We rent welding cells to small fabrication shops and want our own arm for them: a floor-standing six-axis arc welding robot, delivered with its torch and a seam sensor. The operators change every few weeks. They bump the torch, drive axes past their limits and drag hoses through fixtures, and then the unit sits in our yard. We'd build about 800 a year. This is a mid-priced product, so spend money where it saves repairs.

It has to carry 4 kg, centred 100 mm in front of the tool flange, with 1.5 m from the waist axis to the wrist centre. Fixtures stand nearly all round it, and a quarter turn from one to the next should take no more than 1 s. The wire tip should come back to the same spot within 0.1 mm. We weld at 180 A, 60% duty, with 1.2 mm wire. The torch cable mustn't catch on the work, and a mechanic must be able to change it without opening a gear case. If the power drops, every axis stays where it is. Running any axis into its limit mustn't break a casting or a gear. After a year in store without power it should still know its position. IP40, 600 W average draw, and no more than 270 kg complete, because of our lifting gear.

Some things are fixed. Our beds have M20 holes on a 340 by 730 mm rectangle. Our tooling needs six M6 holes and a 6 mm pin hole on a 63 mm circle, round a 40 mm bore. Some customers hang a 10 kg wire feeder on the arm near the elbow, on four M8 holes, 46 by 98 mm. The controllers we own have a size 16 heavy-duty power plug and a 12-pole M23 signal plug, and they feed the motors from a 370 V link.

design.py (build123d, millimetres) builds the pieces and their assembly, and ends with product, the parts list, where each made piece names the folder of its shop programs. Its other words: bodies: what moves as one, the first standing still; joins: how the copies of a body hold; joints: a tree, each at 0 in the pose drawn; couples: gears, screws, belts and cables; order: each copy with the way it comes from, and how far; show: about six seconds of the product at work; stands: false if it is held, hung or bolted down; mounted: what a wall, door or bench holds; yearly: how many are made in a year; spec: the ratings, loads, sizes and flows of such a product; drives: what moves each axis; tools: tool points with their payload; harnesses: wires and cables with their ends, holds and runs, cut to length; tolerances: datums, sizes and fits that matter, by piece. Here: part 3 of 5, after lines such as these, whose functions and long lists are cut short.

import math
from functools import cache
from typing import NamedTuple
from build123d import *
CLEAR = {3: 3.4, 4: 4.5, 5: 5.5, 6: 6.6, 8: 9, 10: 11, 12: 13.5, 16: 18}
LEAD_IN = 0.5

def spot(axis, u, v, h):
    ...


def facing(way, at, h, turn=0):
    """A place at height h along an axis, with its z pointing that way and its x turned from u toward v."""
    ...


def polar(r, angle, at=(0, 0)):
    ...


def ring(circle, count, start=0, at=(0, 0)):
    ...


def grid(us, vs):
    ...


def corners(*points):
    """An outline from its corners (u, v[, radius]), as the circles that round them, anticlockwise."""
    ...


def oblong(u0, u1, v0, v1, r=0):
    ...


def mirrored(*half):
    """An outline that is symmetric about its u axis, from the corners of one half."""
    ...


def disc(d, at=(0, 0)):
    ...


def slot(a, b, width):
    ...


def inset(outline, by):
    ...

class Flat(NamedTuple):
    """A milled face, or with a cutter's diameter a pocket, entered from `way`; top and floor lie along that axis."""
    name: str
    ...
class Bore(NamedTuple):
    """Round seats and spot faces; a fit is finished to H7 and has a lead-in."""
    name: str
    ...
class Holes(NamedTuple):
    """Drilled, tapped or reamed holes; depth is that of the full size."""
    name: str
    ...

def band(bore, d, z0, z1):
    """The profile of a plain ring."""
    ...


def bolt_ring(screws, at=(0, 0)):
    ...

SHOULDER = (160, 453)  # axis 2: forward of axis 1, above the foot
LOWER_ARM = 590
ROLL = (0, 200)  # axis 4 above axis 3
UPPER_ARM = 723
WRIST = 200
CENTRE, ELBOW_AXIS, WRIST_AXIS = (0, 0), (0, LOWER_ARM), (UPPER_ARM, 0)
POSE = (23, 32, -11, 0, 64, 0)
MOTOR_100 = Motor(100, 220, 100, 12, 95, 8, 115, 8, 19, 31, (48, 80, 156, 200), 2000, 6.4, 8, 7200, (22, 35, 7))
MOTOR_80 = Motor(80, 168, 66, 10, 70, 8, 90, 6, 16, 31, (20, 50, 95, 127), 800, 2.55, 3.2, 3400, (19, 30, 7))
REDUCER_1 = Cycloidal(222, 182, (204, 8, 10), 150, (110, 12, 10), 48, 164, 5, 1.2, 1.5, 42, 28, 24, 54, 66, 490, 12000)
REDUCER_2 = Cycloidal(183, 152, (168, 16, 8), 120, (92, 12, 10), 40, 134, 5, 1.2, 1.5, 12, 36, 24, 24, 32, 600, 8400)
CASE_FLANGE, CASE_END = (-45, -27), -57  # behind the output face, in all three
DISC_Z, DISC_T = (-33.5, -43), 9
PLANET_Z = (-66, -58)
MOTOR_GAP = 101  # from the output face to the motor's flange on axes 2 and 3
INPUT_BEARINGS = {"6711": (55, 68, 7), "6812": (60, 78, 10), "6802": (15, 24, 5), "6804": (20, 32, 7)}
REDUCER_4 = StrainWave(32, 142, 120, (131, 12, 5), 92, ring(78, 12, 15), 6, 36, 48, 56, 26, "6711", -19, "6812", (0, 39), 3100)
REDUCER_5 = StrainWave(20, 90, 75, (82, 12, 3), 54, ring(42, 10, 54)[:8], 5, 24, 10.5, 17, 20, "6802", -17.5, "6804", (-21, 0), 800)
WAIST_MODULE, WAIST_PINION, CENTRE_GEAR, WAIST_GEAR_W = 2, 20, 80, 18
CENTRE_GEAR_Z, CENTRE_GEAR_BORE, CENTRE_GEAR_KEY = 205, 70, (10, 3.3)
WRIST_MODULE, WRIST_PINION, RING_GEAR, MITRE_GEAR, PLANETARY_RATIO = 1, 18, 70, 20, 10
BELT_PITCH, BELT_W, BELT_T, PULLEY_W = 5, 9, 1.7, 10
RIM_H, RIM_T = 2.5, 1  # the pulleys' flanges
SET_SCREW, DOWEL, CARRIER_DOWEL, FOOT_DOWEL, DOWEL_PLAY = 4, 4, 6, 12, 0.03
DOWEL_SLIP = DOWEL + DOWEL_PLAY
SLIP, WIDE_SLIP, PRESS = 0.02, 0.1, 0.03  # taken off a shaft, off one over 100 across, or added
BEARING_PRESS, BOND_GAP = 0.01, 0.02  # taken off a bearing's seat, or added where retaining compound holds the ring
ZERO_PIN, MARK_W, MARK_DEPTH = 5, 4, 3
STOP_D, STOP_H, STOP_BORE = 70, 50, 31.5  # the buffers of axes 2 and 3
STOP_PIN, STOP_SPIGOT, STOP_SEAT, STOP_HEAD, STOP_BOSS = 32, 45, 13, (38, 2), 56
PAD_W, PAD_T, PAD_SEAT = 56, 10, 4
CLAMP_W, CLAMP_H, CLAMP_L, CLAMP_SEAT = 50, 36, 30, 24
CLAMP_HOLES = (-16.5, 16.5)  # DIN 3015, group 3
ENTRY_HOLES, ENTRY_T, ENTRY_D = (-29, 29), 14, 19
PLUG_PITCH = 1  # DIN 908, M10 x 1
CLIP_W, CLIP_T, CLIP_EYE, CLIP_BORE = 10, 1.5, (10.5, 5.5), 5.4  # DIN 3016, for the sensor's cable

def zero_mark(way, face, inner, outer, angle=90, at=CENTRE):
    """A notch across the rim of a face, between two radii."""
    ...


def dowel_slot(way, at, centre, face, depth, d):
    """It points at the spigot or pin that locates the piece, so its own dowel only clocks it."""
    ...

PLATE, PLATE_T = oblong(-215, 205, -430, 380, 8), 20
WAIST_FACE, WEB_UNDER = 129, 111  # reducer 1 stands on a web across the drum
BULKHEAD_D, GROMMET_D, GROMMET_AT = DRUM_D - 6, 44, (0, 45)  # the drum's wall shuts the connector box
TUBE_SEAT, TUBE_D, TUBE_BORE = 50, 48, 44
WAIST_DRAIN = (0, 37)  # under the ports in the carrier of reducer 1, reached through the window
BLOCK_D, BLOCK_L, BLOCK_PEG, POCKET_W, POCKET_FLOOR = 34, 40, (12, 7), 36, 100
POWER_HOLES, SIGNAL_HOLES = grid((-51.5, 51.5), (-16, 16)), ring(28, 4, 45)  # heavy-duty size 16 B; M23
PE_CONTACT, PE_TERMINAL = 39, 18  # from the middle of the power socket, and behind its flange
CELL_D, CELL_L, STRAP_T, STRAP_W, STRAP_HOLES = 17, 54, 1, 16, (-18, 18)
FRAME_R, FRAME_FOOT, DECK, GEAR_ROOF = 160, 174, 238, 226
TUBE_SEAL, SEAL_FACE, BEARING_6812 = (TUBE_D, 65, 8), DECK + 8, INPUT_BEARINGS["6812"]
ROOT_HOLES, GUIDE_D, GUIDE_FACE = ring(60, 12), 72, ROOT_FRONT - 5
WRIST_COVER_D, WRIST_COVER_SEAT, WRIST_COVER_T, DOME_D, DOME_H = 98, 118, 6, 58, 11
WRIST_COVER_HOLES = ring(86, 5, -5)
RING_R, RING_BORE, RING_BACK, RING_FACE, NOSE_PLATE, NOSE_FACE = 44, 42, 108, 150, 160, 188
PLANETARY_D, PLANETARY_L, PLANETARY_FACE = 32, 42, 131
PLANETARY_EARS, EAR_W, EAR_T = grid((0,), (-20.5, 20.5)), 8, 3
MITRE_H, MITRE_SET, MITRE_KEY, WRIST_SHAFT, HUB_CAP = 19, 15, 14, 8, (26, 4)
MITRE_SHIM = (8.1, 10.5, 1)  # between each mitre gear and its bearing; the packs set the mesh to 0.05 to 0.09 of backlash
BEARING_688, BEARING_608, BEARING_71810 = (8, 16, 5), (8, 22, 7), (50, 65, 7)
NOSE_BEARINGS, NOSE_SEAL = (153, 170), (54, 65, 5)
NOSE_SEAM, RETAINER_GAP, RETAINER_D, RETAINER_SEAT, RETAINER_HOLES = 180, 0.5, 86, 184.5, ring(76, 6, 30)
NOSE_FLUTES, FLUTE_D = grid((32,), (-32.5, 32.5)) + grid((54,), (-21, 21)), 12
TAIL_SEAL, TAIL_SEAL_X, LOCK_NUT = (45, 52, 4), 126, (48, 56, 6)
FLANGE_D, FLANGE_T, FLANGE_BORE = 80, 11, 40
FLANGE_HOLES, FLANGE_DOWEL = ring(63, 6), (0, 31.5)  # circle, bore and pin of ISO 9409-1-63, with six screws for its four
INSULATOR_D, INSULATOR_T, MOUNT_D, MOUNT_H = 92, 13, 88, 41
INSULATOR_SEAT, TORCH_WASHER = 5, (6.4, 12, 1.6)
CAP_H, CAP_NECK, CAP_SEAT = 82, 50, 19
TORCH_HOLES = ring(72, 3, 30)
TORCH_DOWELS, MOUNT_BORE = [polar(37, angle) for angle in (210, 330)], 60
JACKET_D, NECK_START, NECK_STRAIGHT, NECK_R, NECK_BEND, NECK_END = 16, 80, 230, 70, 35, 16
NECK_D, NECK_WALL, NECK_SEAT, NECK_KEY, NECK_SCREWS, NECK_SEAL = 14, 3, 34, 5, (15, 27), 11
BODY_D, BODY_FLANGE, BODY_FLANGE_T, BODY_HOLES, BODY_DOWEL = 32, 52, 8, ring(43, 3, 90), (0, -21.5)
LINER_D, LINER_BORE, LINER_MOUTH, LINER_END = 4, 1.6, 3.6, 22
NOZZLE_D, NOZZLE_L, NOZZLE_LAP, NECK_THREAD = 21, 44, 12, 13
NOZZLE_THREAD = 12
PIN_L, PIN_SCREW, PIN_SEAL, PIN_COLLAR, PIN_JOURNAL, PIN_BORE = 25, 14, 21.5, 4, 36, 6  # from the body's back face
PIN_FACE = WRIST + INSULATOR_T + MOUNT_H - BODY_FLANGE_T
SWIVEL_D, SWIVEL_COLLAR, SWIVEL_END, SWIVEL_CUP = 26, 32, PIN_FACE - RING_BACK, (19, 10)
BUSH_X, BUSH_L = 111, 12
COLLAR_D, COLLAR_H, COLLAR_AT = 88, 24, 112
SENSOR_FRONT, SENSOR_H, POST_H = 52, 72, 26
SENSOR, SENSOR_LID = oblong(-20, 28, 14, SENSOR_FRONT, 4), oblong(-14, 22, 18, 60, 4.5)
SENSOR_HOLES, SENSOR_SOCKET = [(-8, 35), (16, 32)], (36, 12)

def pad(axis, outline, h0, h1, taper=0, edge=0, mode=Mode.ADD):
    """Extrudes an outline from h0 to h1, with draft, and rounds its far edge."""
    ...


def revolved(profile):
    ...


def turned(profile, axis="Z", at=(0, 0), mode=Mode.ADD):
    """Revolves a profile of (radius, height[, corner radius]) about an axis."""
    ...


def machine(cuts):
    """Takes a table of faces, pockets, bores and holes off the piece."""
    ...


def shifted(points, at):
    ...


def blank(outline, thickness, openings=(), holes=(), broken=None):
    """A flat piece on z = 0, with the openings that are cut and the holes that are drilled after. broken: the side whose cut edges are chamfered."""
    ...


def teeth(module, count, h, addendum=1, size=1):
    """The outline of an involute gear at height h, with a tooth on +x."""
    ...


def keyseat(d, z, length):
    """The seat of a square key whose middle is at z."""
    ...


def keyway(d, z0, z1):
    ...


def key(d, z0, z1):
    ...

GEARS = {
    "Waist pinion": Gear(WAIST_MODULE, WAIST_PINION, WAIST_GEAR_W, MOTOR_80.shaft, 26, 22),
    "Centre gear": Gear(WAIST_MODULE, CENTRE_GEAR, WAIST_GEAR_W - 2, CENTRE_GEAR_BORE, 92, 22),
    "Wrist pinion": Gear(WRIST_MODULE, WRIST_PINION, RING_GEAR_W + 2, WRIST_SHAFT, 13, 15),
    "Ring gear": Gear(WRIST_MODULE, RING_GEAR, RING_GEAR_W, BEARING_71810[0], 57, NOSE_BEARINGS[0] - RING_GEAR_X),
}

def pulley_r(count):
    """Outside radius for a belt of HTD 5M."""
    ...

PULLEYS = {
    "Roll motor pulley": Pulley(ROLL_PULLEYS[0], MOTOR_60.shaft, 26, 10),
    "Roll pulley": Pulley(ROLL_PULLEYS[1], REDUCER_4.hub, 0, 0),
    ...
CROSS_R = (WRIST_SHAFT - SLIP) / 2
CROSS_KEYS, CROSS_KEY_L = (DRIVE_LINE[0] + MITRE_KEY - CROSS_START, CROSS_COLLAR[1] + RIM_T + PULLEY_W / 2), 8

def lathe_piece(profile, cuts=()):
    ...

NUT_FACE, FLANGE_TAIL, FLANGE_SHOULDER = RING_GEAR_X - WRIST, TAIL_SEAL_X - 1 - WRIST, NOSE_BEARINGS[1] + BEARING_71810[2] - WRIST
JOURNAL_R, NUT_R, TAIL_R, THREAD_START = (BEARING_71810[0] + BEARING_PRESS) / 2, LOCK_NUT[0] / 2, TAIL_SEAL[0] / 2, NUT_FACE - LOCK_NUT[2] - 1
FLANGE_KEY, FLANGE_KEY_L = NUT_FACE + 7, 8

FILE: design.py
FLANGE_PROFILE = [(FLANGE_BORE / 2 + 1, FLANGE_TAIL), (TAIL_R - LEAD_IN, FLANGE_TAIL), (TAIL_R, FLANGE_TAIL + 1), (TAIL_R, THREAD_START), (NUT_R - LEAD_IN, THREAD_START), (NUT_R, THREAD_START + LEAD_IN),
                  (NUT_R, NUT_FACE + 1), (JOURNAL_R - LEAD_IN, NUT_FACE + 1), (JOURNAL_R, NUT_FACE + 1 + LEAD_IN), (JOURNAL_R, FLANGE_SHOULDER), (NOSE_SEAL[0] / 2, FLANGE_SHOULDER),
                  (NOSE_SEAL[0] / 2, -FLANGE_T), (FLANGE_D / 2, -FLANGE_T), (FLANGE_D / 2, -1), (FLANGE_D / 2 - 1, 0), (FLANGE_BORE / 2 + 1, 0), (FLANGE_BORE / 2, -1),
                  (FLANGE_BORE / 2, FLANGE_TAIL + 1)]
FLANGE_GROOVE = (LOCK_NUT[0] - 1.6, NUT_FACE - 1, NUT_FACE + 1)  # the thread's undercut
FLANGE_CUTS = [
    Holes("tool screws", "+Z", FLANGE_HOLES, 0, FLANGE_T + 2, 6, "tap"),
    Holes("tool dowel", "+Z", [FLANGE_DOWEL], 0, 6, 6, "ream"),
    keyseat(BEARING_71810[0], FLANGE_KEY, FLANGE_KEY_L),
    zero_mark("+X", FLANGE_D / 2, -3, FLANGE_T + 1, 270),
]
LOCK_NUT_PROFILE = band(*LOCK_NUT[:2], 0, LOCK_NUT[2])
LOCK_NUT_CUTS = [Flat("spanner slot", "+Z", slot(polar(LOCK_NUT[1] / 2, angle), polar(LOCK_NUT[1] / 2 + 4, angle), 4), LOCK_NUT[2], LOCK_NUT[2] / 2, 3) for angle in range(0, 360, 90)]


def make_tool_flange():
    with BuildPart() as flange:
        turned(FLANGE_PROFILE)
        turned(band(FLANGE_GROOVE[0], FLANGE_D, *FLANGE_GROOVE[1:]), mode=Mode.SUBTRACT)
        machine(FLANGE_CUTS)
    return flange.part


def make_lock_nut():
    return lathe_piece(LOCK_NUT_PROFILE, LOCK_NUT_CUTS)


# The spacers are ground together to one width, so the lock nut gives the matched bearings, back to back, the preload that they are made for
SPACER_W = NOSE_BEARINGS[1] - NOSE_BEARINGS[0] - BEARING_71810[2]
INNER_SPACER, OUTER_SPACER = band(BEARING_71810[0] + 0.1, 55, 0, SPACER_W), band(60, BEARING_71810[1] - 0.1, 0, SPACER_W)


RETAINER_R, RETAINER_NOSE, RETAINER_BACK = (BEARING_71810[1] - 3 * SLIP) / 2, NOSE_BEARINGS[1] + BEARING_71810[2] - NOSE_FACE, NOSE_SEAM + RETAINER_GAP - NOSE_FACE
RETAINER_PROFILE = [(30, RETAINER_NOSE), (RETAINER_R - LEAD_IN, RETAINER_NOSE), (RETAINER_R, RETAINER_NOSE + LEAD_IN), (RETAINER_R, RETAINER_BACK), (RETAINER_D / 2, RETAINER_BACK),
                    (RETAINER_D / 2, -LEAD_IN), (RETAINER_D / 2 - LEAD_IN, 0), (NOSE_SEAL[1] / 2 + LEAD_IN, 0), (NOSE_SEAL[1] / 2, -LEAD_IN), (NOSE_SEAL[1] / 2, -NOSE_SEAL[2]), (30, -NOSE_SEAL[2])]
RETAINER_CUTS = [
    Holes("screws", "+Z", RETAINER_HOLES, 0, 0.3 - RETAINER_BACK, CLEAR[3]),
    Bore("counterbores", "+Z", RETAINER_HOLES, 0, RETAINER_SEAT - NOSE_FACE, 6),
    *(Flat("screw flute", "+Z", disc(FLUTE_D, at), 0, RETAINER_BACK - 0.5, 8) for at in NOSE_FLUTES[:2]),
]


def make_bearing_retainer():
    return lathe_piece(RETAINER_PROFILE, RETAINER_CUTS)


def make_inner_spacer():
    return lathe_piece(INNER_SPACER)


def make_outer_spacer():
    return lathe_piece(OUTER_SPACER)


# ---------------------------------------------------------------- Tubes, stops, guides and covers

TUBE_L, TUBE_R = SEAL_FACE + 7 - WEB_UNDER, TUBE_SEAT / 2 + PRESS
TUBE_PROFILE = [(TUBE_BORE / 2 + 2, -4), (28, -4), (28, 0), (TUBE_R, 0), (TUBE_R, 16), (TUBE_D / 2, 18), (TUBE_D / 2, TUBE_L - 2), (TUBE_D / 2 - 0.7, TUBE_L),
                (TUBE_BORE / 2 + 0.7, TUBE_L), (TUBE_BORE / 2, TUBE_L - 1), (TUBE_BORE / 2, -2)]
STOP_R = (STOP_PIN - 2 * SLIP) / 2
STOP_PROFILE = [(CLEAR[8] / 2, -STOP_SPIGOT), (STOP_R - LEAD_IN, -STOP_SPIGOT), (STOP_R, LEAD_IN - STOP_SPIGOT), (STOP_R, STOP_H), (STOP_HEAD[0] / 2, STOP_H), (STOP_HEAD[0] / 2, STOP_H + STOP_HEAD[1]),
                (7, STOP_H + STOP_HEAD[1]), (7, STOP_SEAT), (CLEAR[8] / 2, STOP_SEAT)]
GUIDE_LIP, GUIDE_EYE, GUIDE_EYE_D = 19, (-13, -10), 6.5  # a thin skirt closes round torch cable and sensor cable, and lets them turn and slide
GUIDE_PROFILE = [(24, -12), (GUIDE_D / 2 - 1.2, -12), (GUIDE_D / 2 + 1, -9), (GUIDE_D / 2 + 1.2, 0), (42, 0), (41.8, 3), (36, 8), (27, 8), (22.2, 3), (22, 0),
                 (GUIDE_LIP / 2, 0), (GUIDE_LIP / 2 + 0.5, -1.5), (22, -1.5), (22.3, -10)]
WRIST_COVER_R, SEAT_688 = WRIST_COVER_D / 2 - SLIP, (BEARING_688[1] - BEARING_PRESS) / 2
WRIST_COVER_PROFILE = [(0, 7), (7, 7), (7, 5), (SEAT_688, 5), (SEAT_688, LEAD_IN), (SEAT_688 + LEAD_IN, 0), (WRIST_COVER_R - LEAD_IN, 0), (WRIST_COVER_R, LEAD_IN), (WRIST_COVER_R, WRIST_COVER_T - 1),
                       (WRIST_COVER_R - 1, WRIST_COVER_T), (DOME_D / 2, WRIST_COVER_T), (DOME_D / 2 - 5, DOME_H), (0, DOME_H)]
WRIST_COVER_CUTS = [
    Holes("screws", "+Z", WRIST_COVER_HOLES, WRIST_COVER_T, WRIST_COVER_T + 1, CLEAR[4]),
    Bore("counterbores", "+Z", WRIST_COVER_HOLES, WRIST_COVER_T, 3, 8.5),
]


def make_cable_tube():
    return lathe_piece(TUBE_PROFILE)


def make_stop_pin():
    return lathe_piece(STOP_PROFILE)


def make_stop_buffer():
    return lathe_piece(band(STOP_BORE, STOP_D, 0, STOP_H))


BLOCK_PROFILE = [(0, -BLOCK_PEG[1]), (BLOCK_PEG[0] / 2 - 1, -BLOCK_PEG[1]), (BLOCK_PEG[0] / 2, 1 - BLOCK_PEG[1]), (BLOCK_PEG[0] / 2, 0), (BLOCK_D / 2, 0), (BLOCK_D / 2, BLOCK_L), (0, BLOCK_L)]


def make_rocker_buffer():
    return lathe_piece(BLOCK_PROFILE)


def make_buffer_pad():
    with BuildPart() as buffer:
        pad("Z", oblong(-PAD_W / 2, PAD_W / 2, -PAD_W / 2, PAD_W / 2, 9), 0, PAD_T, 15, edge=3)
        machine([Bore("screw", "+Z", [CENTRE], PAD_T, 0, CLEAR[6]), Bore("head", "+Z", [CENTRE], PAD_T, PAD_SEAT, 15)])
    return buffer.part


def make_hose_guide():
    return lathe_piece(GUIDE_PROFILE, [Bore("sensor cable", "+Z", [GUIDE_EYE], 0, -2, GUIDE_EYE_D)])


def make_wrist_cover():
    return lathe_piece(WRIST_COVER_PROFILE, WRIST_COVER_CUTS)


# ---------------------------------------------------------------- Torch

SPIGOT_R = FLANGE_BORE / 2 - 0.05

INSULATOR_PROFILE = [(16, -4), (SPIGOT_R - LEAD_IN, -4), (SPIGOT_R, -3.5), (SPIGOT_R, 0), (INSULATOR_D / 2 - 4, 0), (INSULATOR_D / 2, 4), (INSULATOR_D / 2, INSULATOR_T), (16, INSULATOR_T)]
INSULATOR_CUTS = [
    Holes("flange screws", "+Z", FLANGE_HOLES, INSULATOR_T, INSULATOR_T + 1, CLEAR[6]),
    Bore("counterbores", "+Z", FLANGE_HOLES, INSULATOR_T, INSULATOR_SEAT, 13),
    Holes("mount screws", "+Z", TORCH_HOLES, INSULATOR_T, INSULATOR_T + 2, 5, "tap"),
    Holes("dowel", "+Z", [FLANGE_DOWEL], INSULATOR_T, INSULATOR_T + 1, 6.1),
    Holes("mount dowels", "+Z", TORCH_DOWELS, INSULATOR_T, 5, DOWEL_SLIP, "ream"),
]
MOUNT_PROFILE = [(MOUNT_BORE / 2, 0), (MOUNT_D / 2 - 1, 0), (MOUNT_D / 2, 1), (MOUNT_D / 2, MOUNT_H - 1), (MOUNT_D / 2 - 1, MOUNT_H), (MOUNT_BORE / 2, MOUNT_H)]
MOUNT_CUTS = [
    Holes("screws", "+Z", TORCH_HOLES, MOUNT_H, MOUNT_H + 1, CLEAR[5]),
    Holes("cap dowels", "+Z", TORCH_DOWELS, MOUNT_H, 6, DOWEL, "ream"),
    Bore("air over the flange screws", "-Z", FLANGE_HOLES, 0, 4, 18),
    Holes("disc dowels", "-Z", TORCH_DOWELS, 0, 6, DOWEL, "ream"),
]
TORCH_CAP_AT = INSULATOR_T + MOUNT_H
NECK_FLOOR = NECK_START - TORCH_CAP_AT  # in cap and body
BODY_L, BODY_R, NECK_SEAT_R = NECK_FLOOR + NECK_SEAT, (BODY_D - SLIP) / 2, (NECK_D + 2 * SLIP) / 2
NECK_SCREW_HOLES, PIN_SCREW_HOLE = [(0, NECK_FLOOR + z) for z in NECK_SCREWS], (0, PIN_SCREW - BODY_FLANGE_T)
COLLAR_SPOT = CAP_NECK / 2 - 3  # the collar's screw stands in a hole of the cap
TORCH_CAP_PROFILE = [(BODY_D / 2 + LEAD_IN, 0), (43, 0), (43, 28), (CAP_NECK / 2 + 3, 46), (CAP_NECK / 2 + 3, COLLAR_AT - TORCH_CAP_AT), (CAP_NECK / 2 - 0.05, COLLAR_AT - TORCH_CAP_AT),
                     (CAP_NECK / 2 - 0.05, CAP_H - 1), (CAP_NECK / 2 - 1, CAP_H), (JACKET_D / 2 + 0.25, CAP_H), (JACKET_D / 2 + 0.25, BODY_L + 1), (BODY_D / 2, BODY_L + 1), (BODY_D / 2, LEAD_IN)]
TORCH_CAP_CUTS = [
    Bore("screw flutes", "+Z", ring(80, 3, 30), 44, CAP_SEAT, 18),
    Holes("screws", "-Z", TORCH_HOLES, 0, CAP_SEAT + 1, CLEAR[5]),
    Holes("body screws", "-Z", BODY_HOLES, 0, 14, 4, "tap"),
    Holes("dowels", "-Z", [*TORCH_DOWELS, BODY_DOWEL], 0, 5, DOWEL_SLIP, "ream"),
    Holes("neck screws", "-X", NECK_SCREW_HOLES, -36, 22, CLEAR[6]),
    Holes("power pin screw", "-X", [PIN_SCREW_HOLE], -43, 29, CLEAR[6]),
    Bore("collar screw", "-X", [(0, COLLAR_AT + COLLAR_H / 2 - TORCH_CAP_AT)], -CAP_NECK / 2, -COLLAR_SPOT, 6),
]
TORCH_BODY_PROFILE = [(4.25, -BODY_FLANGE_T), (BODY_FLANGE / 2, -BODY_FLANGE_T), (BODY_FLANGE / 2, 0), (BODY_R, 0), (BODY_R, BODY_L - LEAD_IN), (BODY_R - LEAD_IN, BODY_L), (NECK_SEAT_R + LEAD_IN, BODY_L),
                      (NECK_SEAT_R, BODY_L - LEAD_IN), (NECK_SEAT_R, NECK_FLOOR), (NECK_SEAL / 2, NECK_FLOOR), (NECK_SEAL / 2, NECK_FLOOR - 1.6), (4.25, NECK_FLOOR - 1.6)]
TORCH_BODY_CUTS = [
    Bore("power pin", "-Z", [CENTRE], -BODY_FLANGE_T, PIN_L + 1 - BODY_FLANGE_T, NECK_D, True),
    Holes("screws", "-Z", BODY_HOLES, -BODY_FLANGE_T, BODY_FLANGE_T + 1, CLEAR[4]),
    Holes("dowel", "-Z", [BODY_DOWEL], -BODY_FLANGE_T, BODY_FLANGE_T + 1, DOWEL, "ream"),
    Holes("neck and pin screws", "-X", [PIN_SCREW_HOLE, *NECK_SCREW_HOLES], -BODY_D / 2, 12, 6, "tap"),
    Holes("key dowel", "-X", [(0, NECK_FLOOR + NECK_KEY)], -BODY_D / 2, 11, DOWEL, "ream"),
]
NECK_FLAT, NECK_KEYWAY = NECK_D / 2 - 0.6, NECK_D / 2 - 1.5
NECK_CUTS = [
    Flat("keyway", "-X", slot((0, -3), (0, NECK_KEY + 1), DOWEL_SLIP), -NECK_D / 2, -NECK_KEYWAY, 3),
    Flat("flat", "-X", oblong(-6, 6, NECK_SCREWS[0] - 4, NECK_SCREWS[1] + 4, 2), -NECK_D / 2, -NECK_FLAT, 3),
]
COLLAR_PROFILE = [(CAP_NECK / 2, 0), (COLLAR_D / 2 - 1, 0), (COLLAR_D / 2, 1), (COLLAR_D / 2, COLLAR_H - 1), (COLLAR_D / 2 - 1, COLLAR_H), (CAP_NECK / 2, COLLAR_H)]
COLLAR_SCREW = Holes("set screw", "-X", [(0, COLLAR_H / 2)], -COLLAR_D / 2, 21, 6, "tap")
COLLAR_CUTS = [Holes("sensor screws", "+Z", SENSOR_HOLES, COLLAR_H, COLLAR_H + 1, CLEAR[5]), COLLAR_SCREW]
COLLAR_CLIP, COLLAR_CLIP_FACE, COLLAR_CLIP_TURN = (0, 7), COLLAR_D / 2 - 1.5, 147
COLLAR_LOCK_TURN = 80  # a second set screw, between the sensor's posts
COLLAR_INDEXED = {  # by the angle to which the collar is indexed
    COLLAR_LOCK_TURN: [COLLAR_SCREW._replace(way="+X", top=COLLAR_D / 2)],
    COLLAR_CLIP_TURN: [Flat("clip seat", "+X", oblong(-16, 16, -8, COLLAR_H + 8, 7), COLLAR_D / 2, COLLAR_CLIP_FACE, 12), Holes("clip screw", "+X", [COLLAR_CLIP], COLLAR_CLIP_FACE, 10, 4, "tap")],
}
POST_PROFILE = band(6, 12, 0, POST_H)


def make_insulating_disc():
    return lathe_piece(INSULATOR_PROFILE, INSULATOR_CUTS)


def make_torch_mount():
    return lathe_piece(MOUNT_PROFILE, MOUNT_CUTS)


def make_torch_cap():
    return lathe_piece(TORCH_CAP_PROFILE, TORCH_CAP_CUTS)


def make_torch_body():
    return lathe_piece(TORCH_BODY_PROFILE, TORCH_BODY_CUTS)


def make_swivel_bush():
    r0, r1 = SWIVEL_D / 2, RING_BORE / 2
    return lathe_piece([(r0 - 0.4, 0), (r1 + 0.6, 0), (r1 + 0.4, BUSH_L - 2), (r1 - 0.5, BUSH_L), (r0 - 0.2, BUSH_L)])


def make_sensor_collar():
    with BuildPart() as collar:
        turned(COLLAR_PROFILE)
        machine(COLLAR_CUTS)
        for angle, cuts in COLLAR_INDEXED.items():
            add(lathe_piece(COLLAR_PROFILE, cuts), rotation=(0, 0, angle), mode=Mode.INTERSECT)
    return collar.part


def make_sensor_post():
    return lathe_piece(POST_PROFILE)


NECK_TIP = Pos(0, -NECK_R, NECK_STRAIGHT) * Rot(NECK_BEND, 0, 0) * Pos(0, NECK_R, NECK_END)


def neck_tube(bore, d, start=0, beyond=0):
    """A tube along the neck's line, from a height above its seat to a length beyond its end."""
    with BuildPart() as tube:
        with BuildLine(Plane.YZ) as path:
            Line((0, start), (0, NECK_STRAIGHT))
            bend = CenterArc((-NECK_R, NECK_STRAIGHT), NECK_R, 0, NECK_BEND)
            Line(bend @ 1, bend @ 1 + (bend % 1) * (NECK_END + beyond))
        with BuildSketch(Plane.XY.offset(start)):
            Circle(d / 2)
            Circle(bore / 2, mode=Mode.SUBTRACT)
        sweep(path=path.line)
    return tube.part


def make_torch_neck():
    with BuildPart() as neck:
        add(neck_tube(NECK_D - 2 * NECK_WALL, NECK_D))
        add(NECK_TIP * revolved(band(0, 10, -NECK_THREAD, 0)), mode=Mode.SUBTRACT)
        machine(NECK_CUTS)
    return neck.part


def make_neck_jacket():
    return neck_tube(NECK_D, JACKET_D, NECK_SEAT)


def make_neck_liner():
    # It reaches back through the rotary connector and takes the wire from the cable's liner in a funnel
    start = -NECK_FLOOR - BODY_FLANGE_T - SWIVEL_END + SWIVEL_CUP[1] + 1
    with BuildPart() as liner:
        add(neck_tube(LINER_BORE, LINER_D, start, LINER_END))
        turned([(0, start), (LINER_MOUTH / 2, start), (0, start + 2 * LINER_MOUTH)], mode=Mode.SUBTRACT)
    return liner.part


# ---------------------------------------------------------------- Bought: servo motors


def motor_outline(side):
    h, c = side / 2, 0.13 * side
    return mirrored((h, h - c, c / 3), (h - c, h, c / 3), (c - h, h, c / 3), (-h, h - c, c / 3))


def motor_bearing_at(m):
    return -0.12 * m.length, -0.58 * m.length


def make_motor_housing(m):
    a, n, seat = m.side, m.length, 0.22 * m.side
    with BuildPart() as housing:
        pad("Z", motor_outline(a), -0.76 * n, -m.flange)
        for hole, far in zip(m.holes(), ring(2 * a, 4, 45)):
            pad("Z", slot(hole, far, 1.5 * m.screw + 2), -n, -m.flange, mode=Mode.SUBTRACT)
        pad("Z", oblong(-a / 2, a / 2, -a / 2, a / 2, 0.1 * a), -m.flange, 0)
        pad("Z", disc(m.spigot - SLIP), 0, m.spigot_h)
        if m.spigot_h > 5:
            turned(band(m.spigot - 3.2, a, 2.6, 5.4), mode=Mode.SUBTRACT)
        if m.seal:
            pad("Z", disc(m.seal[1]), m.spigot_h - m.seal[2], m.spigot_h, mode=Mode.SUBTRACT)
        if m is MOTOR_100:
            with Locations((0, 0, -0.43 * n)), PolarLocations(a / 2, 4), GridLocations(0, 9, 1, 6):
                Box(8, 4.5, 0.64 * n, mode=Mode.SUBTRACT)
        turned([(0, m.spigot_h), (m.shaft / 2 + 1.7, m.spigot_h), (m.shaft / 2 + 1.7, -0.06 * n), (seat, -0.06 * n), (seat, -0.12 * n), (0.4 * a, -0.12 * n), (0.4 * a, -0.52 * n),
                (seat, -0.52 * n), (seat, -0.58 * n), (0.37 * a, -0.58 * n), (0.37 * a, -n), (0, -n)], mode=Mode.SUBTRACT)
        machine([Bore("screws", "+Z", m.holes(), 0, -m.flange, CLEAR[m.screw])])
    return housing.part


def make_motor_stator(m):
    a, n = m.side, m.length
    with BuildPart() as stator:
        turned(band(0.52 * a, 0.8 * a, -0.46 * n, -0.18 * n))
        with Locations((0, 0, -0.32 * n)), PolarLocations(0.26 * a, 12):
            Box(0.06 * a, 0.04 * a, n, mode=Mode.SUBTRACT)
        turned([(r, z, 0.03 * a) for r, z in band(0.6 * a, 0.76 * a, -0.51 * n, -0.13 * n)])  # winding heads
    return stator.part


def make_motor_rotor(m):
    n, r, magnet, collar = m.length, (m.shaft - SLIP) / 2, 0.26 * m.side - 0.5, m.spigot_h + 1
    with BuildPart() as rotor:
        turned([(0, m.shaft_h), (r - LEAD_IN, m.shaft_h), (r, m.shaft_h - LEAD_IN), (r, collar), (r + 1.5, collar), (r + 1.5, -0.12 * n), (r + 3, -0.12 * n), (r + 3, -0.18 * n),
                (magnet, -0.18 * n), (magnet, -0.46 * n), (r + 3, -0.46 * n), (r + 3, -0.52 * n), (r + 1.5, -0.52 * n), (r + 1.5, -0.6 * n), (m.shaft / 2, -0.6 * n), (m.shaft / 2, -0.84 * n),
                (0.16 * m.side, -0.84 * n), (0.16 * m.side, -0.92 * n), (0, -0.92 * n)])
        key(m.shaft, collar + 2, m.shaft_h - 2)
        machine([Holes("end screw", "+Z", [CENTRE], m.shaft_h, 12, m.end_screw())])
    return rotor.part


def make_motor_bearing(m):
    r0, r1, w = m.shaft / 2 + 1.52, 0.22 * m.side, 0.06 * m.length
    a, b = r0 + (r1 - r0) / 3, r1 - (r1 - r0) / 3
    return lathe_piece([(r0, 0), (a, 0), (a, 0.6), (b, 0.6), (b, 0), (r1, 0), (r1, w), (b, w), (b, w - 0.6), (a, w - 0.6), (a, w), (r0, w)])


def make_motor_brake(m):
    """Coil body with its springs, armature and end plate round the friction disc."""
    a, n = m.side, m.length
    with BuildPart() as brake:
        turned(band(0.36 * a, 0.72 * a, -0.75 * n, -0.58 * n))
        turned(band(0, 0.66 * a, -0.72 * n - 0.2, -0.7 * n + 0.2), mode=Mode.SUBTRACT)
        turned(band(0, 0.66 * a, -0.675 * n, -0.67 * n), mode=Mode.SUBTRACT)
    return brake.part


def make_motor_brake_disc(m):
    with BuildPart() as friction:
        turned(band(m.shaft, 0.63 * m.side, -0.72 * m.length, -0.7 * m.length))
        turned(band(m.shaft, 0.32 * m.side, -0.74 * m.length, -0.68 * m.length))
    return friction.part


def make_motor_resolver(m):
    return lathe_piece(band(0.32 * m.side + 0.8, 0.56 * m.side, -0.93 * m.length, -0.83 * m.length))


def make_motor_cover(m):
    a, n = m.side, m.length
    with BuildPart() as cover:
        pad("Z", motor_outline(m.tail), -0.76 * n, -n, edge=0.025 * a)
        for hole, far in zip(m.holes(), ring(2 * a, 4, 45)):
            pad("Z", slot(hole, far, 1.5 * m.screw + 2), -n, 0, mode=Mode.SUBTRACT)
        turned([(0, -0.76 * n), (0.37 * a, -0.76 * n), (0.37 * a, -0.83 * n), (0.28 * a, -0.83 * n), (0.28 * a, -0.97 * n), (0, -0.97 * n)], mode=Mode.SUBTRACT)
        for at in ring(0.88 * m.tail, 4, 45):  # the heads of its four sunk screws
            turned(band(0.07 * a, 0.09 * a, -n, 0.04 * a - n), at=at, mode=Mode.SUBTRACT)
            pad("Z", shifted(hexagon(0.03 * a), at), -n, 0.025 * a - n, mode=Mode.SUBTRACT)
        turned(band(0.16 * a, 0.18 * a, -n, 0.015 * a - n), mode=Mode.SUBTRACT)  # the plug over the resolver's screw
        pad("Z", hexagon(0.08 * a), -n, 0.02 * a - n, mode=Mode.SUBTRACT)
    return cover.part


def make_motor_terminal_box(m):
    h, w, near, far = m.box
    with BuildPart() as box:
        pad("X", oblong(-w / 2, w / 2, -far, -near, h / 5), m.side / 2, m.side / 2 + h, edge=h / 6)
        pad("X", oblong(2 - w / 2, w / 2 - 2, 2 - far, -near - 11, 2), m.side / 2, m.side / 2 + 0.8 * h, mode=Mode.SUBTRACT)
    return box.part


# ---------------------------------------------------------------- Bought: reducers

MAIN_BEARINGS, MAIN_BEARING_W, RUN = (-24, -54.5), 11, 0.05
CASE_O_RING, CENTRE_BEARING = -51, (57, 70, 7)


def make_pin_housing(c):
    seat = c.output / 2 + 8
    with BuildPart() as case:
        turned([(seat, -3), (c.body / 2 - 1, -3), (c.body / 2 - 1, CASE_FLANGE[1]), (c.flange / 2, CASE_FLANGE[1]), (c.flange / 2, CASE_FLANGE[0]), ((c.body - WIDE_SLIP) / 2, CASE_FLANGE[0]),
                ((c.body - WIDE_SLIP) / 2, CASE_END), (seat, CASE_END), (seat, DISC_Z[1] - 0.5), (c.pin_circle / 2, DISC_Z[1] - 0.5), (c.pin_circle / 2, MAIN_BEARINGS[0]), (seat, MAIN_BEARINGS[0])])
        turned(band(c.body - 3.2, c.flange, CASE_O_RING - 1.4, CASE_O_RING + 1.4), mode=Mode.SUBTRACT)
        with Locations((0, 0, DISC_Z[0] - 0.25)), PolarLocations(c.pin_circle / 2, c.pins):
            Cylinder(c.pin / 2, 2 * DISC_T + 0.5)
        machine([Bore("screws", "+Z", bolt_ring(c.case_screws), *CASE_FLANGE[::-1], CLEAR[c.case_screws[2]]),
                 Bore("pin holes", "+Z", ring(c.case_screws[0], 2, 90), *CASE_FLANGE[::-1], ZERO_PIN + 1)])
    return case.part


def make_carrier(c):
    r, pilot, back = (c.output - SLIP) / 2, (c.output - WIDE_SLIP) / 2, DISC_Z[1] - 0.5
    with BuildPart() as carrier:
        turned([(0, 0), (pilot, 0), (pilot, -2.5), (r, -3), (r, -13), (r - 2, -13), (r - 2, MAIN_BEARINGS[0]), (0, MAIN_BEARINGS[0])])
        for at in c.posts():
            pad("Z", disc(0.8 * c.crank, at), MAIN_BEARINGS[0], back)
        turned([(0, back), (r - 2, back), (r - 2, MAIN_BEARINGS[1]), (r, MAIN_BEARINGS[1]), (r, CASE_END), (0, CASE_END)])
        if c is REDUCER_1:
            pad("Z", disc(CENTRE_BEARING[1]), CASE_END, CASE_END + CENTRE_BEARING[2], mode=Mode.SUBTRACT)
            machine([Bore("grease ports", "+Z", ring(2 * WAIST_DRAIN[1], 2, 90), 0, MAIN_BEARINGS[0], 8)])
        machine([Bore("hollow", "-Z", [CENTRE], CASE_END, 0 if c is REDUCER_1 else -6, c.hollow),
                 Bore("crank bearings", "-Z", c.cranks(), CASE_END, -16, 0.6 * c.crank + RUN),
                 Bore("dowel", "+Z", [(0, c.dowel)], 0, -6, CARRIER_DOWEL),
                 Bore("screws", "+Z", bolt_ring(c.output_screws), 0, -19, c.output_screws[2])])
    return carrier.part


def make_main_bearing(c):
    """One of the preloaded angular-contact pair."""
    r0, r1, w = c.output / 2 - 2 + RUN / 2, c.output / 2 + 8, MAIN_BEARING_W - RUN
    return lathe_piece([(r0, RUN), (r0 + 3, RUN), (r0 + 5, 2), (r1 - 3, RUN), (r1, RUN), (r1, w), (r1 - 3, w), (r0 + 5, w - 2), (r0 + 3, w), (r0, w)])


def make_cycloid_disc(c):
    r, e, n = c.pin_circle / 2, c.throw, c.pins
    points = []
    for k in range(10 * (n - 1)):
        t = 36 * k / (n - 1)
        pin = Vector(polar(r, t)) - Vector(polar(e, n * t))
        outward = (Vector(polar(r, t)) - Vector(polar(e * n, n * t))).normalized()
        points.append(pin - outward * (c.pin / 2 + 0.15))
    with BuildPart() as lobed:
        with BuildSketch():
            with BuildLine():
                for k in range(0, len(points), 10):
                    ThreePointArc(points[k - 1], points[k], points[k + 1])
                    ThreePointArc(points[k + 1], points[k + 2], points[k + 3])
                    ThreePointArc(points[k + 3], points[k + 5], points[k + 7])
                    ThreePointArc(points[k + 7], points[k + 8], points[k + 9])
            make_face()
            Circle(c.hollow / 2 + e + 1, mode=Mode.SUBTRACT)
            with Locations(c.cranks()):
                Circle((c.crank + RUN) / 2, mode=Mode.SUBTRACT)
            with Locations(c.posts()):
                Circle(0.4 * c.crank + e + 0.5, mode=Mode.SUBTRACT)
        extrude(amount=DISC_T)
    return lobed.part


def make_crankshaft(c):
    with BuildPart() as crank:
        extrude(Rot(0, 0, 180 / c.planet) * teeth(c.module, c.planet, PLANET_Z[0], 0.8), PLANET_Z[1] - PLANET_Z[0], dir=(0, 0, 1))
        pad("Z", disc(0.6 * c.crank), PLANET_Z[1], -16.1)
        for z, side in zip(DISC_Z, (1, -1)):
            pad("Z", disc(c.crank, (side * c.throw, 0)), z, z + DISC_T)
    return crank.part


def make_input_gear(c):
    with BuildPart() as gear:
        extrude(teeth(c.module, c.sun, PLANET_Z[0] - 1), 9, dir=(0, 0, 1))
        if c is REDUCER_1:
            seat = (WAIST_FACE - CENTRE_GEAR_Z - WAIST_GEAR_W, WAIST_FACE - CENTRE_GEAR_Z + 4)
            pad("Z", disc(CENTRE_GEAR_BORE + 8), PLANET_Z[0] - 1, seat[1])
            pad("Z", disc(CENTRE_GEAR_BORE + PRESS), *seat)
            key(CENTRE_GEAR_BORE, seat[0] + 1, seat[1] - 1)
            shoulder = WAIST_FACE - GEAR_ROOF
            pad("Z", disc(BEARING_6812[0] + 5), seat[0], shoulder)
            pad("Z", disc(BEARING_6812[0] + BEARING_PRESS), shoulder, shoulder - BEARING_6812[2], edge=LEAD_IN)
            pad("Z", disc(CENTRE_BEARING[0] - RUN), PLANET_Z[1], CASE_END + CENTRE_BEARING[2] - 0.2)
            pad("Z", disc(TUBE_D + 3), 0, shoulder - BEARING_6812[2], mode=Mode.SUBTRACT)
        else:
            m = MOTOR_100 if c is REDUCER_2 else MOTOR_80
            pad("Z", disc(m.shaft + 12), PLANET_Z[0] - 1, m.spigot_h + 1 - MOTOR_GAP)
            pad("Z", disc(m.shaft), -MOTOR_GAP, m.shaft_h + 0.5 - MOTOR_GAP, mode=Mode.SUBTRACT)
            keyway(m.shaft, -MOTOR_GAP, m.shaft_h + 0.5 - MOTOR_GAP)
            pad("Z", disc(CLEAR[5]), -MOTOR_GAP, 0, mode=Mode.SUBTRACT)
    return gear.part


def wave_sizes(w):
    """Radius of the flexspline, of the rollers' path and of a roller; height of that path, and the back of the output flange."""
    return 1.27 * w.size, w.output / 2 + 3, 0.09 * w.length, -0.375 * w.length, -0.49 * w.length


def raceway(w, play=0):
    _, r, roller, z, _ = wave_sizes(w)
    return [(r - roller - play, z), (r, z - roller - play), (r + roller + play, z), (r, z + roller + play)]


def make_circular_spline(w):
    flex, race, _, _, back = wave_sizes(w)
    n, rim = w.length, (w.flange - (WIDE_SLIP if w.flange > 100 else SLIP)) / 2
    _, (_, d, _), floor = w.bearings()[1]
    seat = d / 2
    boss = [(seat + 3, -n), (seat + 3, floor - 1), (seat - 1.5, floor - 1), (seat - 1.5, floor), (seat, floor), (seat, 2 - n)]
    with BuildPart() as spline:
        turned([(w.output / 2 + 5, -3), (w.body / 2, -3), (w.body / 2, -n / 2), (rim, -n / 2), (rim, -n), *boss,
                (flex + 0.1, 2 - n), (flex + 0.1, back - 0.5), (race + 0.4, back - 0.5), (race + 0.4, -6), (w.output / 2 + 5, -6)])
        turned(raceway(w), mode=Mode.SUBTRACT)
        machine([Bore("screws", "+Z", bolt_ring(w.case_screws), -n / 2, -n, CLEAR[w.case_screws[2]])])
    return spline.part


def make_crossed_rollers(w):
    return lathe_piece(raceway(w))


def make_output_flange(w):
    _, race, _, _, back = wave_sizes(w)
    _, (_, seat, width), mouth = w.bearings()[0]
    r, bore = (w.output - SLIP) / 2, max(w.hollow, BEARING_688[1] + BOND_GAP) / 2
    with BuildPart() as flange:
        turned([(bore, 0), (r, 0), (r, -6.3), (race - 0.4, -6.3), (race - 0.4, back), (seat / 2 + 2.5, back), (seat / 2 + 2.5, mouth), (bore, mouth)])
        if w is REDUCER_5:
            turned(band(14, 2 * bore, mouth, -10))
        turned(raceway(w, RUN), mode=Mode.SUBTRACT)
        machine([Bore("input bearing", "-Z", [CENTRE], mouth, mouth + width, seat),
                 Bore("relief", "-Z", [CENTRE], mouth + width, mouth + width + 0.5, seat - 2.6),
                 Bore("screws", "+Z", w.output_holes, 0, -2 * w.output_screw, w.output_screw),
                 dowel_slot("+Z", w.dowel, CENTRE, 0, 5, DOWEL)])
    return flange.part


def make_flexspline(w):
    flex, _, _, _, back = wave_sizes(w)
    eye = INPUT_BEARINGS[w.front][1] / 2 + 2.5
    return lathe_piece([(eye, back), (flex, back), (flex, 2.5 - w.length), (flex - 0.8, 2.5 - w.length), (flex - 0.8, back - 1.5), (eye, back - 1.5)])


def make_wave_generator(w):
    """The cam with its thin ball bearing, between the two journals that take the belt's pull."""
    cam, n, r = wave_sizes(w)[0] - 0.8 - RUN, w.length, (w.hub - SLIP) / 2
    (_, (front, seat, width), nose), (_, (rear, _, _), _) = w.bearings()
    end = -n - w.hub_h
    shoulder = end + (PULLEYS["Roll pulley"].length() if w is REDUCER_4 else PULLEYS["Bend pulley"].length() + RIM_T)
    with BuildPart() as generator:
        turned([(w.hollow / 2, -0.68 * n), (cam, -0.68 * n), (cam, 2.6 - n), (rear / 2 + 1.2, 2.6 - n), (rear / 2 + 1.2, 1 - n), (rear / 2, 1 - n), (rear / 2, shoulder),
                (r, shoulder), (r, end), (w.hollow / 2, end)])
        turned(band(0, seat + 6, nose - 0.5, 0), mode=Mode.SUBTRACT)
        turned([(w.hollow / 2, 3 - n), (front / 2 + 1.2, 3 - n), (front / 2 + 1.2, nose), (front / 2, nose), (front / 2, nose + width), (w.hollow / 2, nose + width)])
        key(w.hub, end + 1, shoulder - 1.5)
    return generator.part


# Two stages in one ring of 56 teeth, module 0.5: suns of 24 and 28 teeth, and four planets each
PLANET_RING, PLANET_STAGES = 28, ((12, 8, 14), (14, 19, 30))  # the ring's pitch circle; each sun's, and where its teeth begin and end
PLANETARY_BEARING, PLANETARY_SEATS = (10, 22, 6), (1, 35)


def make_planetary_housing():
    r, seat, room = (PLANETARY_D - SLIP) / 2, PLANETARY_BEARING[1], (PLANETARY_SEATS[0] + PLANETARY_BEARING[2], PLANETARY_SEATS[1])
    with BuildPart() as case:
        turned([(seat / 2 - 1.5, 0), (r - LEAD_IN, 0), (r, LEAD_IN), (r, PLANETARY_L), (seat / 2 - 1.5, PLANETARY_L)])
        for _, v in PLANETARY_EARS:
            pad("Z", slot((0, 0.8 * v), (0, v), EAR_W), PLANETARY_L - EAR_T, PLANETARY_L)
        turned(band(0, seat, PLANETARY_SEATS[0], PLANETARY_SEATS[1] + PLANETARY_BEARING[2]), mode=Mode.SUBTRACT)
        turned(band(0, PLANET_RING, *room), mode=Mode.SUBTRACT)
        machine([Bore("screws", "+Z", PLANETARY_EARS, PLANETARY_L, PLANETARY_L - EAR_T, CLEAR[4])])
    return case.part


def make_planetary_input():
    """The first sun on its long shaft, which reaches to the mitre gear. The gearbox's bearing locates it both ways, so the 608 floats."""
    start, (sun, _, end) = PLANETARY_FACE - PLANETARY_L, PLANET_STAGES[0]
    tip, seat = 8 - start, MITRE_H - start
    shoulder, journal, (near, far) = seat + BEARING_608[2], PLANETARY_BEARING[0] / 2, (PLANETARY_SEATS[0], PLANETARY_SEATS[0] + PLANETARY_BEARING[2])
    with BuildPart() as shaft:
        turned([(0, tip), (CROSS_R, tip), (CROSS_R, shoulder), (journal, shoulder), (journal, near - 1), (sun / 2, near - 1), (sun / 2, near),
                (journal, near), (journal, far), (sun / 2, far), (sun / 2, end), (0, end)])
        machine([keyseat(WRIST_SHAFT, MITRE_KEY - start, CROSS_KEY_L)])
    return shaft.part


def make_planetary_output():
    """Both carriers with their planets as one piece."""
    back, journal = PLANETARY_SEATS[1], PLANETARY_BEARING[0] / 2
    end = RING_FACE - 1 - PLANETARY_FACE + PLANETARY_L
    shoulder, tip = end - GEARS["Wrist pinion"].length, end + 1 + BEARING_688[2]
    with BuildPart() as carrier:
        turned([(0, PLANET_STAGES[0][2] + 1), (journal + 1.5, PLANET_STAGES[0][2] + 1), (journal + 1.5, back), (journal, back), (journal, shoulder), (CROSS_R, shoulder),
                (CROSS_R, tip - LEAD_IN), (CROSS_R - LEAD_IN, tip), (0, tip)])
        for sun, z0, z1 in PLANET_STAGES:
            pad("Z", disc(PLANET_RING - 2), z1 + 0.5, z1 + 4)
            for at in ring((PLANET_RING + sun) / 2, 4):
                pad("Z", disc((PLANET_RING - sun) / 2 - 0.4, at), z0, z1 + 0.5)
        key(WRIST_SHAFT, shoulder + 1, end - 1)
    return carrier.part


MITRE_SCREW = Holes("set screw", "+X", [(0, MITRE_SET)], 7.5, 4.5, 3)


def make_mitre_gear():
    """The apex of its cone is the origin."""
    heel = WRIST_MODULE * MITRE_GEAR / 2
    with BuildPart() as gear:
        loft([teeth(WRIST_MODULE, MITRE_GEAR, heel * k, size=k) for k in (0.7, 1.05)], ruled=True)
        pad("Z", disc(2 * heel + 1.4), 0, MITRE_H, mode=Mode.INTERSECT)
        pad("Z", disc(2 * MITRE_SCREW.top), heel, MITRE_H - MITRE_SHIM[2])
        machine([Bore("bore", "+Z", [CENTRE], MITRE_H, 0, WRIST_SHAFT), MITRE_SCREW])
        keyway(WRIST_SHAFT, 0, MITRE_H)
    return gear.part


# ---------------------------------------------------------------- Bought: standard parts

HEADS = {3: (5.5, 2.5), 4: (7, 3), 5: (8.5, 4), 6: (10, 5), 8: (13, 6), 10: (16, 8)}  # ISO 4762: head, key


def hexagon(across):
    return corners(*ring(across / math.cos(math.pi / 6), 6))


def shank(d, length):
    return [(0, -length), (d / 2 - 0.4, -length), (d / 2, 0.4 - length), (d / 2, 0)]


def make_cap_screw(d, length):
    head, socket = HEADS[d]
    with BuildPart() as screw:
        turned([*shank(d, length), (head / 2, 0), (head / 2, 0.9 * d), (head / 2 - 0.1 * d, d), (0, d)])
        pad("Z", hexagon(socket), 0.45 * d, d, mode=Mode.SUBTRACT)
    return screw.part


def make_button_screw(d, length):
    with BuildPart() as screw:
        turned([*shank(d, length), (0.95 * d, 0), (0.95 * d, 0.1 * d), (0.72 * d, 0.38 * d), (0.4 * d, 0.55 * d), (0, 0.55 * d)])
        pad("Z", hexagon(0.62 * d), 0.2 * d, d, mode=Mode.SUBTRACT)
    return screw.part


def make_set_screw(d, length):
    with BuildPart() as screw:
        turned([*shank(d, length), (0, 0)])
        pad("Z", hexagon(d / 2), -0.4 * min(d, length), 0, mode=Mode.SUBTRACT)
    return screw.part


def make_foot_bolt():
    with BuildPart() as bolt:
        turned([*shank(16, 40), (0, 0)])
        pad("Z", hexagon(24), 0, 10)
    return bolt.part


def make_oil_plug():
    with BuildPart() as plug:
        turned([*shank(10, 8), (7, 0), (7, 3), (0, 3)])
        pad("Z", hexagon(5), -2, 3, mode=Mode.SUBTRACT)
    return plug.part


def make_standoff(d, length):
    with BuildPart() as standoff:
        turned([*shank(d, d + 2), (0, 0)])
        pad("Z", hexagon(HEADS[d][0]), 0, length)
        pad("Z", disc(d), length - 2 * d - 2, length, mode=Mode.SUBTRACT)
    return standoff.part


def make_ring(bore, d, width):
    return lathe_piece(band(bore, d, 0, width))


def make_dowel(d, length):
    return lathe_piece([(0, 0), (0.4 * d, 0), (d / 2, 0.1 * d), (d / 2, length - 0.1 * d), (0.4 * d, length), (0, length)])


def ball_track(r, width):
    return [(r, 0.7 * width), (r - 0.5, 0.6 * width), (r - 0.5, 0.4 * width), (r, 0.3 * width)]


def make_inner_ring(bore, d, width):
    r = (bore + (d - bore) / 3) / 2
    return lathe_piece([(bore / 2, 0), (r, 0), *ball_track(r, width)[::-1], (r, width), (bore / 2, width)])


def make_outer_ring(bore, d, width):
    """With its balls and their cage as one band."""
    r0, r1 = (bore + (d - bore) / 3 + RUN) / 2, (d - (d - bore) / 3) / 2
    return lathe_piece([(r0, 0.3), (r1, 0.3), (r1, 0), (d / 2, 0), (d / 2, width), (r1, width), (r1, width - 0.3), (r0, width - 0.3), *ball_track(r0, width)])


def make_lip_seal(bore, d, width):
    """Its closed back lies on z = 0, and the lip toward -z."""
    r0, r1 = bore / 2, d / 2
    return lathe_piece([(r0 + 0.5, 0), (r1, 0), (r1, -width), (r1 - 1.2, -width), (r1 - 1.2, -1.2), (r0 + 1.8, -1.2), (r0 + 1.8, -0.9 * width), (r0, -0.8 * width), (r0, -0.6 * width)])


def make_o_ring(seat):
    """2 mm cord, squeezed by a fifth in a bore of that size."""
    with BuildPart() as o_ring:
        Torus(seat / 2 - 0.8, 1)
    return o_ring.part


def make_parallel_key(width, length):
    return blank(slot((0, (width - length) / 2), (0, (length - width) / 2), width), width)


def make_belt(counts, span):
    inside = [(0, 0, pulley_r(counts[0])), (span, 0, pulley_r(counts[1]))]
    return blank(inset(inside, -BELT_T), BELT_W, [inside])


def make_cable_clamp(bore):
    with BuildPart() as clamp:
        pad("Z", oblong(-CLAMP_W / 2, CLAMP_W / 2, -CLAMP_L / 2, CLAMP_L / 2, 5), 0, CLAMP_H, edge=2)
        pad("Y", disc(bore, (0, CLAMP_H / 2)), -CLAMP_L, CLAMP_L, mode=Mode.SUBTRACT)
        machine([Bore("screws", "+Z", grid(CLAMP_HOLES, (0,)), CLAMP_H, 0, 6.4), Bore("heads", "+Z", grid(CLAMP_HOLES, (0,)), CLAMP_H, CLAMP_SEAT, 11)])
    return clamp.part


def make_cable_entry():
    return blank(oblong(-36, 36, -23, 23, 22), ENTRY_T, [disc(ENTRY_D), *(disc(CLEAR[5], (u, 0)) for u in ENTRY_HOLES)])


def make_grommet():
    r = GROMMET_D / 2
    return lathe_piece([(11.5, 3), (r + 3, 3), (r + 3, 0), (r, 0), (r, -11), (r + 3, -11), (r + 3, -14), (11.5, -14)])


def make_power_socket():
    with BuildPart() as socket:
        add(blank(oblong(-56.5, 56.5, -21.5, 21.5, 4), 4, [disc(CLEAR[4], at) for at in POWER_HOLES]))
        pad("Z", oblong(-46.5, 46.5, -21.5, 21.5, 4), 4, 28)
        pad("Z", oblong(-42, 42, -17, 17, 2), 0, -12)
        pad("Z", oblong(-43, 43, -18, 18, 2), 12, 28, mode=Mode.SUBTRACT)
        with Locations((0, 0, 16)), GridLocations(7, 7, 10, 4):
            Box(1.6, 1.6, 10)
        for x in (-PE_CONTACT, PE_CONTACT):  # the earth blades stand proud of the other contacts
            pad("Z", oblong(x - 0.6, x + 0.6, -5, 5), 11, 26)
        pad("Z", oblong(-PE_CONTACT - 2.5, 4 - PE_CONTACT, -6, 6, 1), -11, -PE_TERMINAL)
    return socket.part


def make_signal_socket():
    with BuildPart() as socket:
        add(blank(oblong(-13, 13, -13, 13, 2), 3, [disc(3.2, at) for at in SIGNAL_HOLES]))
        turned([(0, -10), (10, -10), (10, 8), (11, 8), (11, 22), (9, 22), (9, 10), (0, 10)])
    return socket.part


def make_battery():
    return blank(oblong(-CELL_D / 2, CELL_D / 2, -CELL_D / 2, CELL_D / 2, 2), CELL_L)

def make_power_pin():
    r, bore = (NECK_D - SLIP) / 2, PIN_BORE / 2
    with BuildPart() as pin:
        turned([(bore, -PIN_L), (r - LEAD_IN, -PIN_L), (r, LEAD_IN - PIN_L), (r, 0), (11, 0), (11, PIN_COLLAR), (r, PIN_COLLAR), (r, PIN_JOURNAL - PIN_COLLAR),
                (r + 2, PIN_JOURNAL - PIN_COLLAR), (r + 2, PIN_JOURNAL), (bore, PIN_JOURNAL)])
        turned(band(NECK_D - 3.2, NECK_D, -PIN_SEAL - 1.4, -PIN_SEAL + 1.4), mode=Mode.SUBTRACT)
        pad("X", oblong(-r, r, -PIN_SCREW - 3.5, -PIN_SCREW + 3.5), -NECK_FLAT, -NECK_D, mode=Mode.SUBTRACT)
    return pin.part


def make_swivel_sleeve():
    """An insulated copper tube; the contact band and the gas seal that run on the pin are left out."""
    r, eye, cup, floor = SWIVEL_D / 2, (NECK_D + RUN) / 2, SWIVEL_CUP[0] / 2, SWIVEL_END - SWIVEL_CUP[1]
    catch = PIN_JOURNAL - PIN_COLLAR - 0.5
    with BuildPart() as sleeve:
        turned([(eye, PIN_COLLAR + 0.5), (r - 1, PIN_COLLAR + 0.5), (r, PIN_COLLAR + 1.5), (r, SWIVEL_END), (cup + 2, SWIVEL_END), (cup, floor), (PIN_BORE / 2, floor),
                (PIN_BORE / 2, PIN_JOURNAL + 0.5), (eye + 2.5, PIN_JOURNAL + 0.5), (eye + 2.5, catch), (eye, catch)])
        turned(band(SWIVEL_D - 1, SWIVEL_COLLAR, PIN_FACE - BUSH_X, SWIVEL_END))
    return sleeve.part


def make_cable_clip():
    """Its tab lies on z = 0 round the screw, and the cable runs along y."""
    with BuildPart() as clip:
        pad("Z", oblong(-CLIP_W / 2, CLIP_EYE[0], -CLIP_W / 2, CLIP_W / 2, 2), 0, CLIP_T)
        pad("Y", disc(2 * CLIP_EYE[1] - 0.4, CLIP_EYE), -CLIP_W / 2 - 1, CLIP_W / 2 + 1)
        pad("Y", disc(CLIP_BORE, CLIP_EYE), -CLIP_W, CLIP_W, mode=Mode.SUBTRACT)
        pad("Z", disc(CLEAR[4]), 0, CLIP_T, mode=Mode.SUBTRACT)
    return clip.part


def make_gas_nozzle():
    r, thread, end = JACKET_D / 2 + 0.2, NOZZLE_THREAD / 2, NOZZLE_LAP + NOZZLE_THREAD
    return lathe_piece([(r, 0), (NOZZLE_D / 2, 0), (NOZZLE_D / 2, NOZZLE_L - 14), (8, NOZZLE_L), (6.8, NOZZLE_L), (r, NOZZLE_L - 14), (r, end), (thread, end), (thread, NOZZLE_LAP), (r, NOZZLE_LAP)])


def make_contact_tip():
    r = NOZZLE_THREAD / 2
    return lathe_piece([(0.6, -10), (5, -10), (5, 0), (r, 0), (r, NOZZLE_THREAD), (4, NOZZLE_THREAD + 1), (4, 24), (2.5, 31), (0.6, 31)],
                       [Bore("gas ports", "+X", [(0, 15)], r, -r, 2), Bore("gas room", "-Z", [CENTRE], -10, 17, 5.5), Bore("liner seat", "-Z", [CENTRE], 17, LINER_END, LINER_D)])


def make_seam_sensor():
    with BuildPart() as sensor:
        pad("Z", SENSOR, 0, SENSOR_H - 26)
        pad("Z", inset(SENSOR, 1.5), SENSOR_H - 26, SENSOR_H, edge=1)
        pad("Z", inset(SENSOR, 3.5), SENSOR_H - 2, SENSOR_H, mode=Mode.SUBTRACT)  # window
        pad("Y", SENSOR_LID, SENSOR_FRONT - 2, SENSOR_FRONT + 1.5, edge=0.5)
        for u, v, _ in SENSOR_LID:  # the heads of the lid's screws
            pad("Y", disc(5, (u, v)), SENSOR_FRONT, SENSOR_FRONT + 3.5, edge=0.8)
            pad("Y", shifted(hexagon(2), (u, v)), SENSOR_FRONT + 2, SENSOR_FRONT + 3.5, mode=Mode.SUBTRACT)
        machine([Bore("screws", "-Z", SENSOR_HOLES, 0, 12, 5)])
    return sensor.part


# ---------------------------------------------------------------- Where everything goes, in the order of assembly

LINKS = ("base", "frame", "lower arm", "elbow", "upper arm", "wrist", "tool")
AXES = ("waist", "shoulder", "elbow", "arm roll", "wrist bend", "tool roll")
AXIS_WAYS = ("+Z", "+Y", "+Y", "+X", "+Y", "+X")
OFFSETS = ((0, 0, 0), spot("Y", *SHOULDER, 0), (0, 0, LOWER_ARM), spot("X", *ROLL, 0), (UPPER_ARM, 0, 0), (WRIST, 0, 0))
FRAMES = {"base": Pos(0, 0, PLATE_T) * Rot(0, 0, 180)}
for parent, link, way, offset, angle in zip(LINKS, LINKS[1:], AXIS_WAYS, OFFSETS, POSE):
    FRAMES[link] = FRAMES[parent] * Pos(offset) * Rot(*spot(way, 0, 0, angle))

AT, BODIES, BOUGHT, JOINS, COUPLES, SPINS = {}, {link: [] for link in LINKS}, {}, [], [], []
UP, DOWN = Location(), Rot(180, 0, 0)


def on(link, way="+Z", at=CENTRE, h=0, turn=0):
    return FRAMES[link] * facing(way, at, h, turn)


def point(place, *p):
    return [round(v, 3) for v in (place * Pos(*(p or (0, 0, 0)))).position]


def toward(place, *v):
    return [round(c, 6) for c in (place * Pos(*(v or (0, 0, 1)))).position - place.position]


def places(piece):
    return [place for name, place in AT.items() if name.rpartition("-")[0] == piece]


def copies(piece, solid):
    return [place * solid for place in places(piece)]


def fit(piece, body, place=None, join=None, **bought):
    """Adds a copy to a body and gives its name. join: (other copy, how)."""
    name = f"{piece}-{len(places(piece)) + 1}"
    AT[name] = FRAMES[body] if place is None else place
    BODIES.setdefault(body, []).append(name)
    if join:
        JOINS.append([name, *join])
    if bought:
        BOUGHT[piece] = bought
    return name


def put(copies, side=None, travel=80):
    """A step: the copies come in against the z of that place."""
    step = {"put": [copies] if isinstance(copies, str) else copies}
    return step if side is None else {**step, "from": toward(side), "travel": travel}


def stretched(copy, how="opened"):
    return {"put": [copy], "in_place": how}


def group(name, steps, side, travel=150):
    return [{"group": name, "steps": steps}, put("@" + name, side, travel)]


def screws(body, seats, d, length, head="Cap", locked=False):
    standard, finish = {"Cap": ("ISO4762", "zinc steel"), "Button": ("ISO7380", "zinc steel"), "Set": ("ISO4026", "blackened steel")}[head]
    lock = ", thread lock" if locked or head != "Cap" else ""
    return put([fit(f"{head} screw M{d}x{length}{lock}", body, seat, bought=f"{standard} M{d}x{length}", finish=finish) for seat in seats], seats[0], length + 12)


def seats(link, way, points, h):
    return [on(link, way, at, h) for at in points]


def over(place, points, z, side=UP):
    return [place * Pos(*at, z) * side for at in points]


def dowels(body, into, where, d=4, length=10):
    # Pins of m6, drawn without the oversize that makes them tight
    return put([fit(f"Dowel {d}x{length}", body, place, (into, "press"), bought=f"ISO2338 {d}x{length}") for place in where], where[0], 20)


def plugs(body, where):
    thread = {"male": True, "d": 10, "pitch": PLUG_PITCH, "from": [0, 0, 0], "to": [0, 0, -8]}
    return put([fit("Oil plug", body, place, bought="screw plug DIN 908 M10 x 1 with sealing ring", material="steel C45", finish="blackened steel", grams=8, threads=[thread]) for place in where], where[0], 20)


def o_ring(body, place, seat):
    return stretched(fit(f"O-ring {seat}", body, place, bought=f"O-ring {seat - 4} x 2 NBR", material="rubber NBR", finish="black rubber", grams=round(seat / 80, 1)))
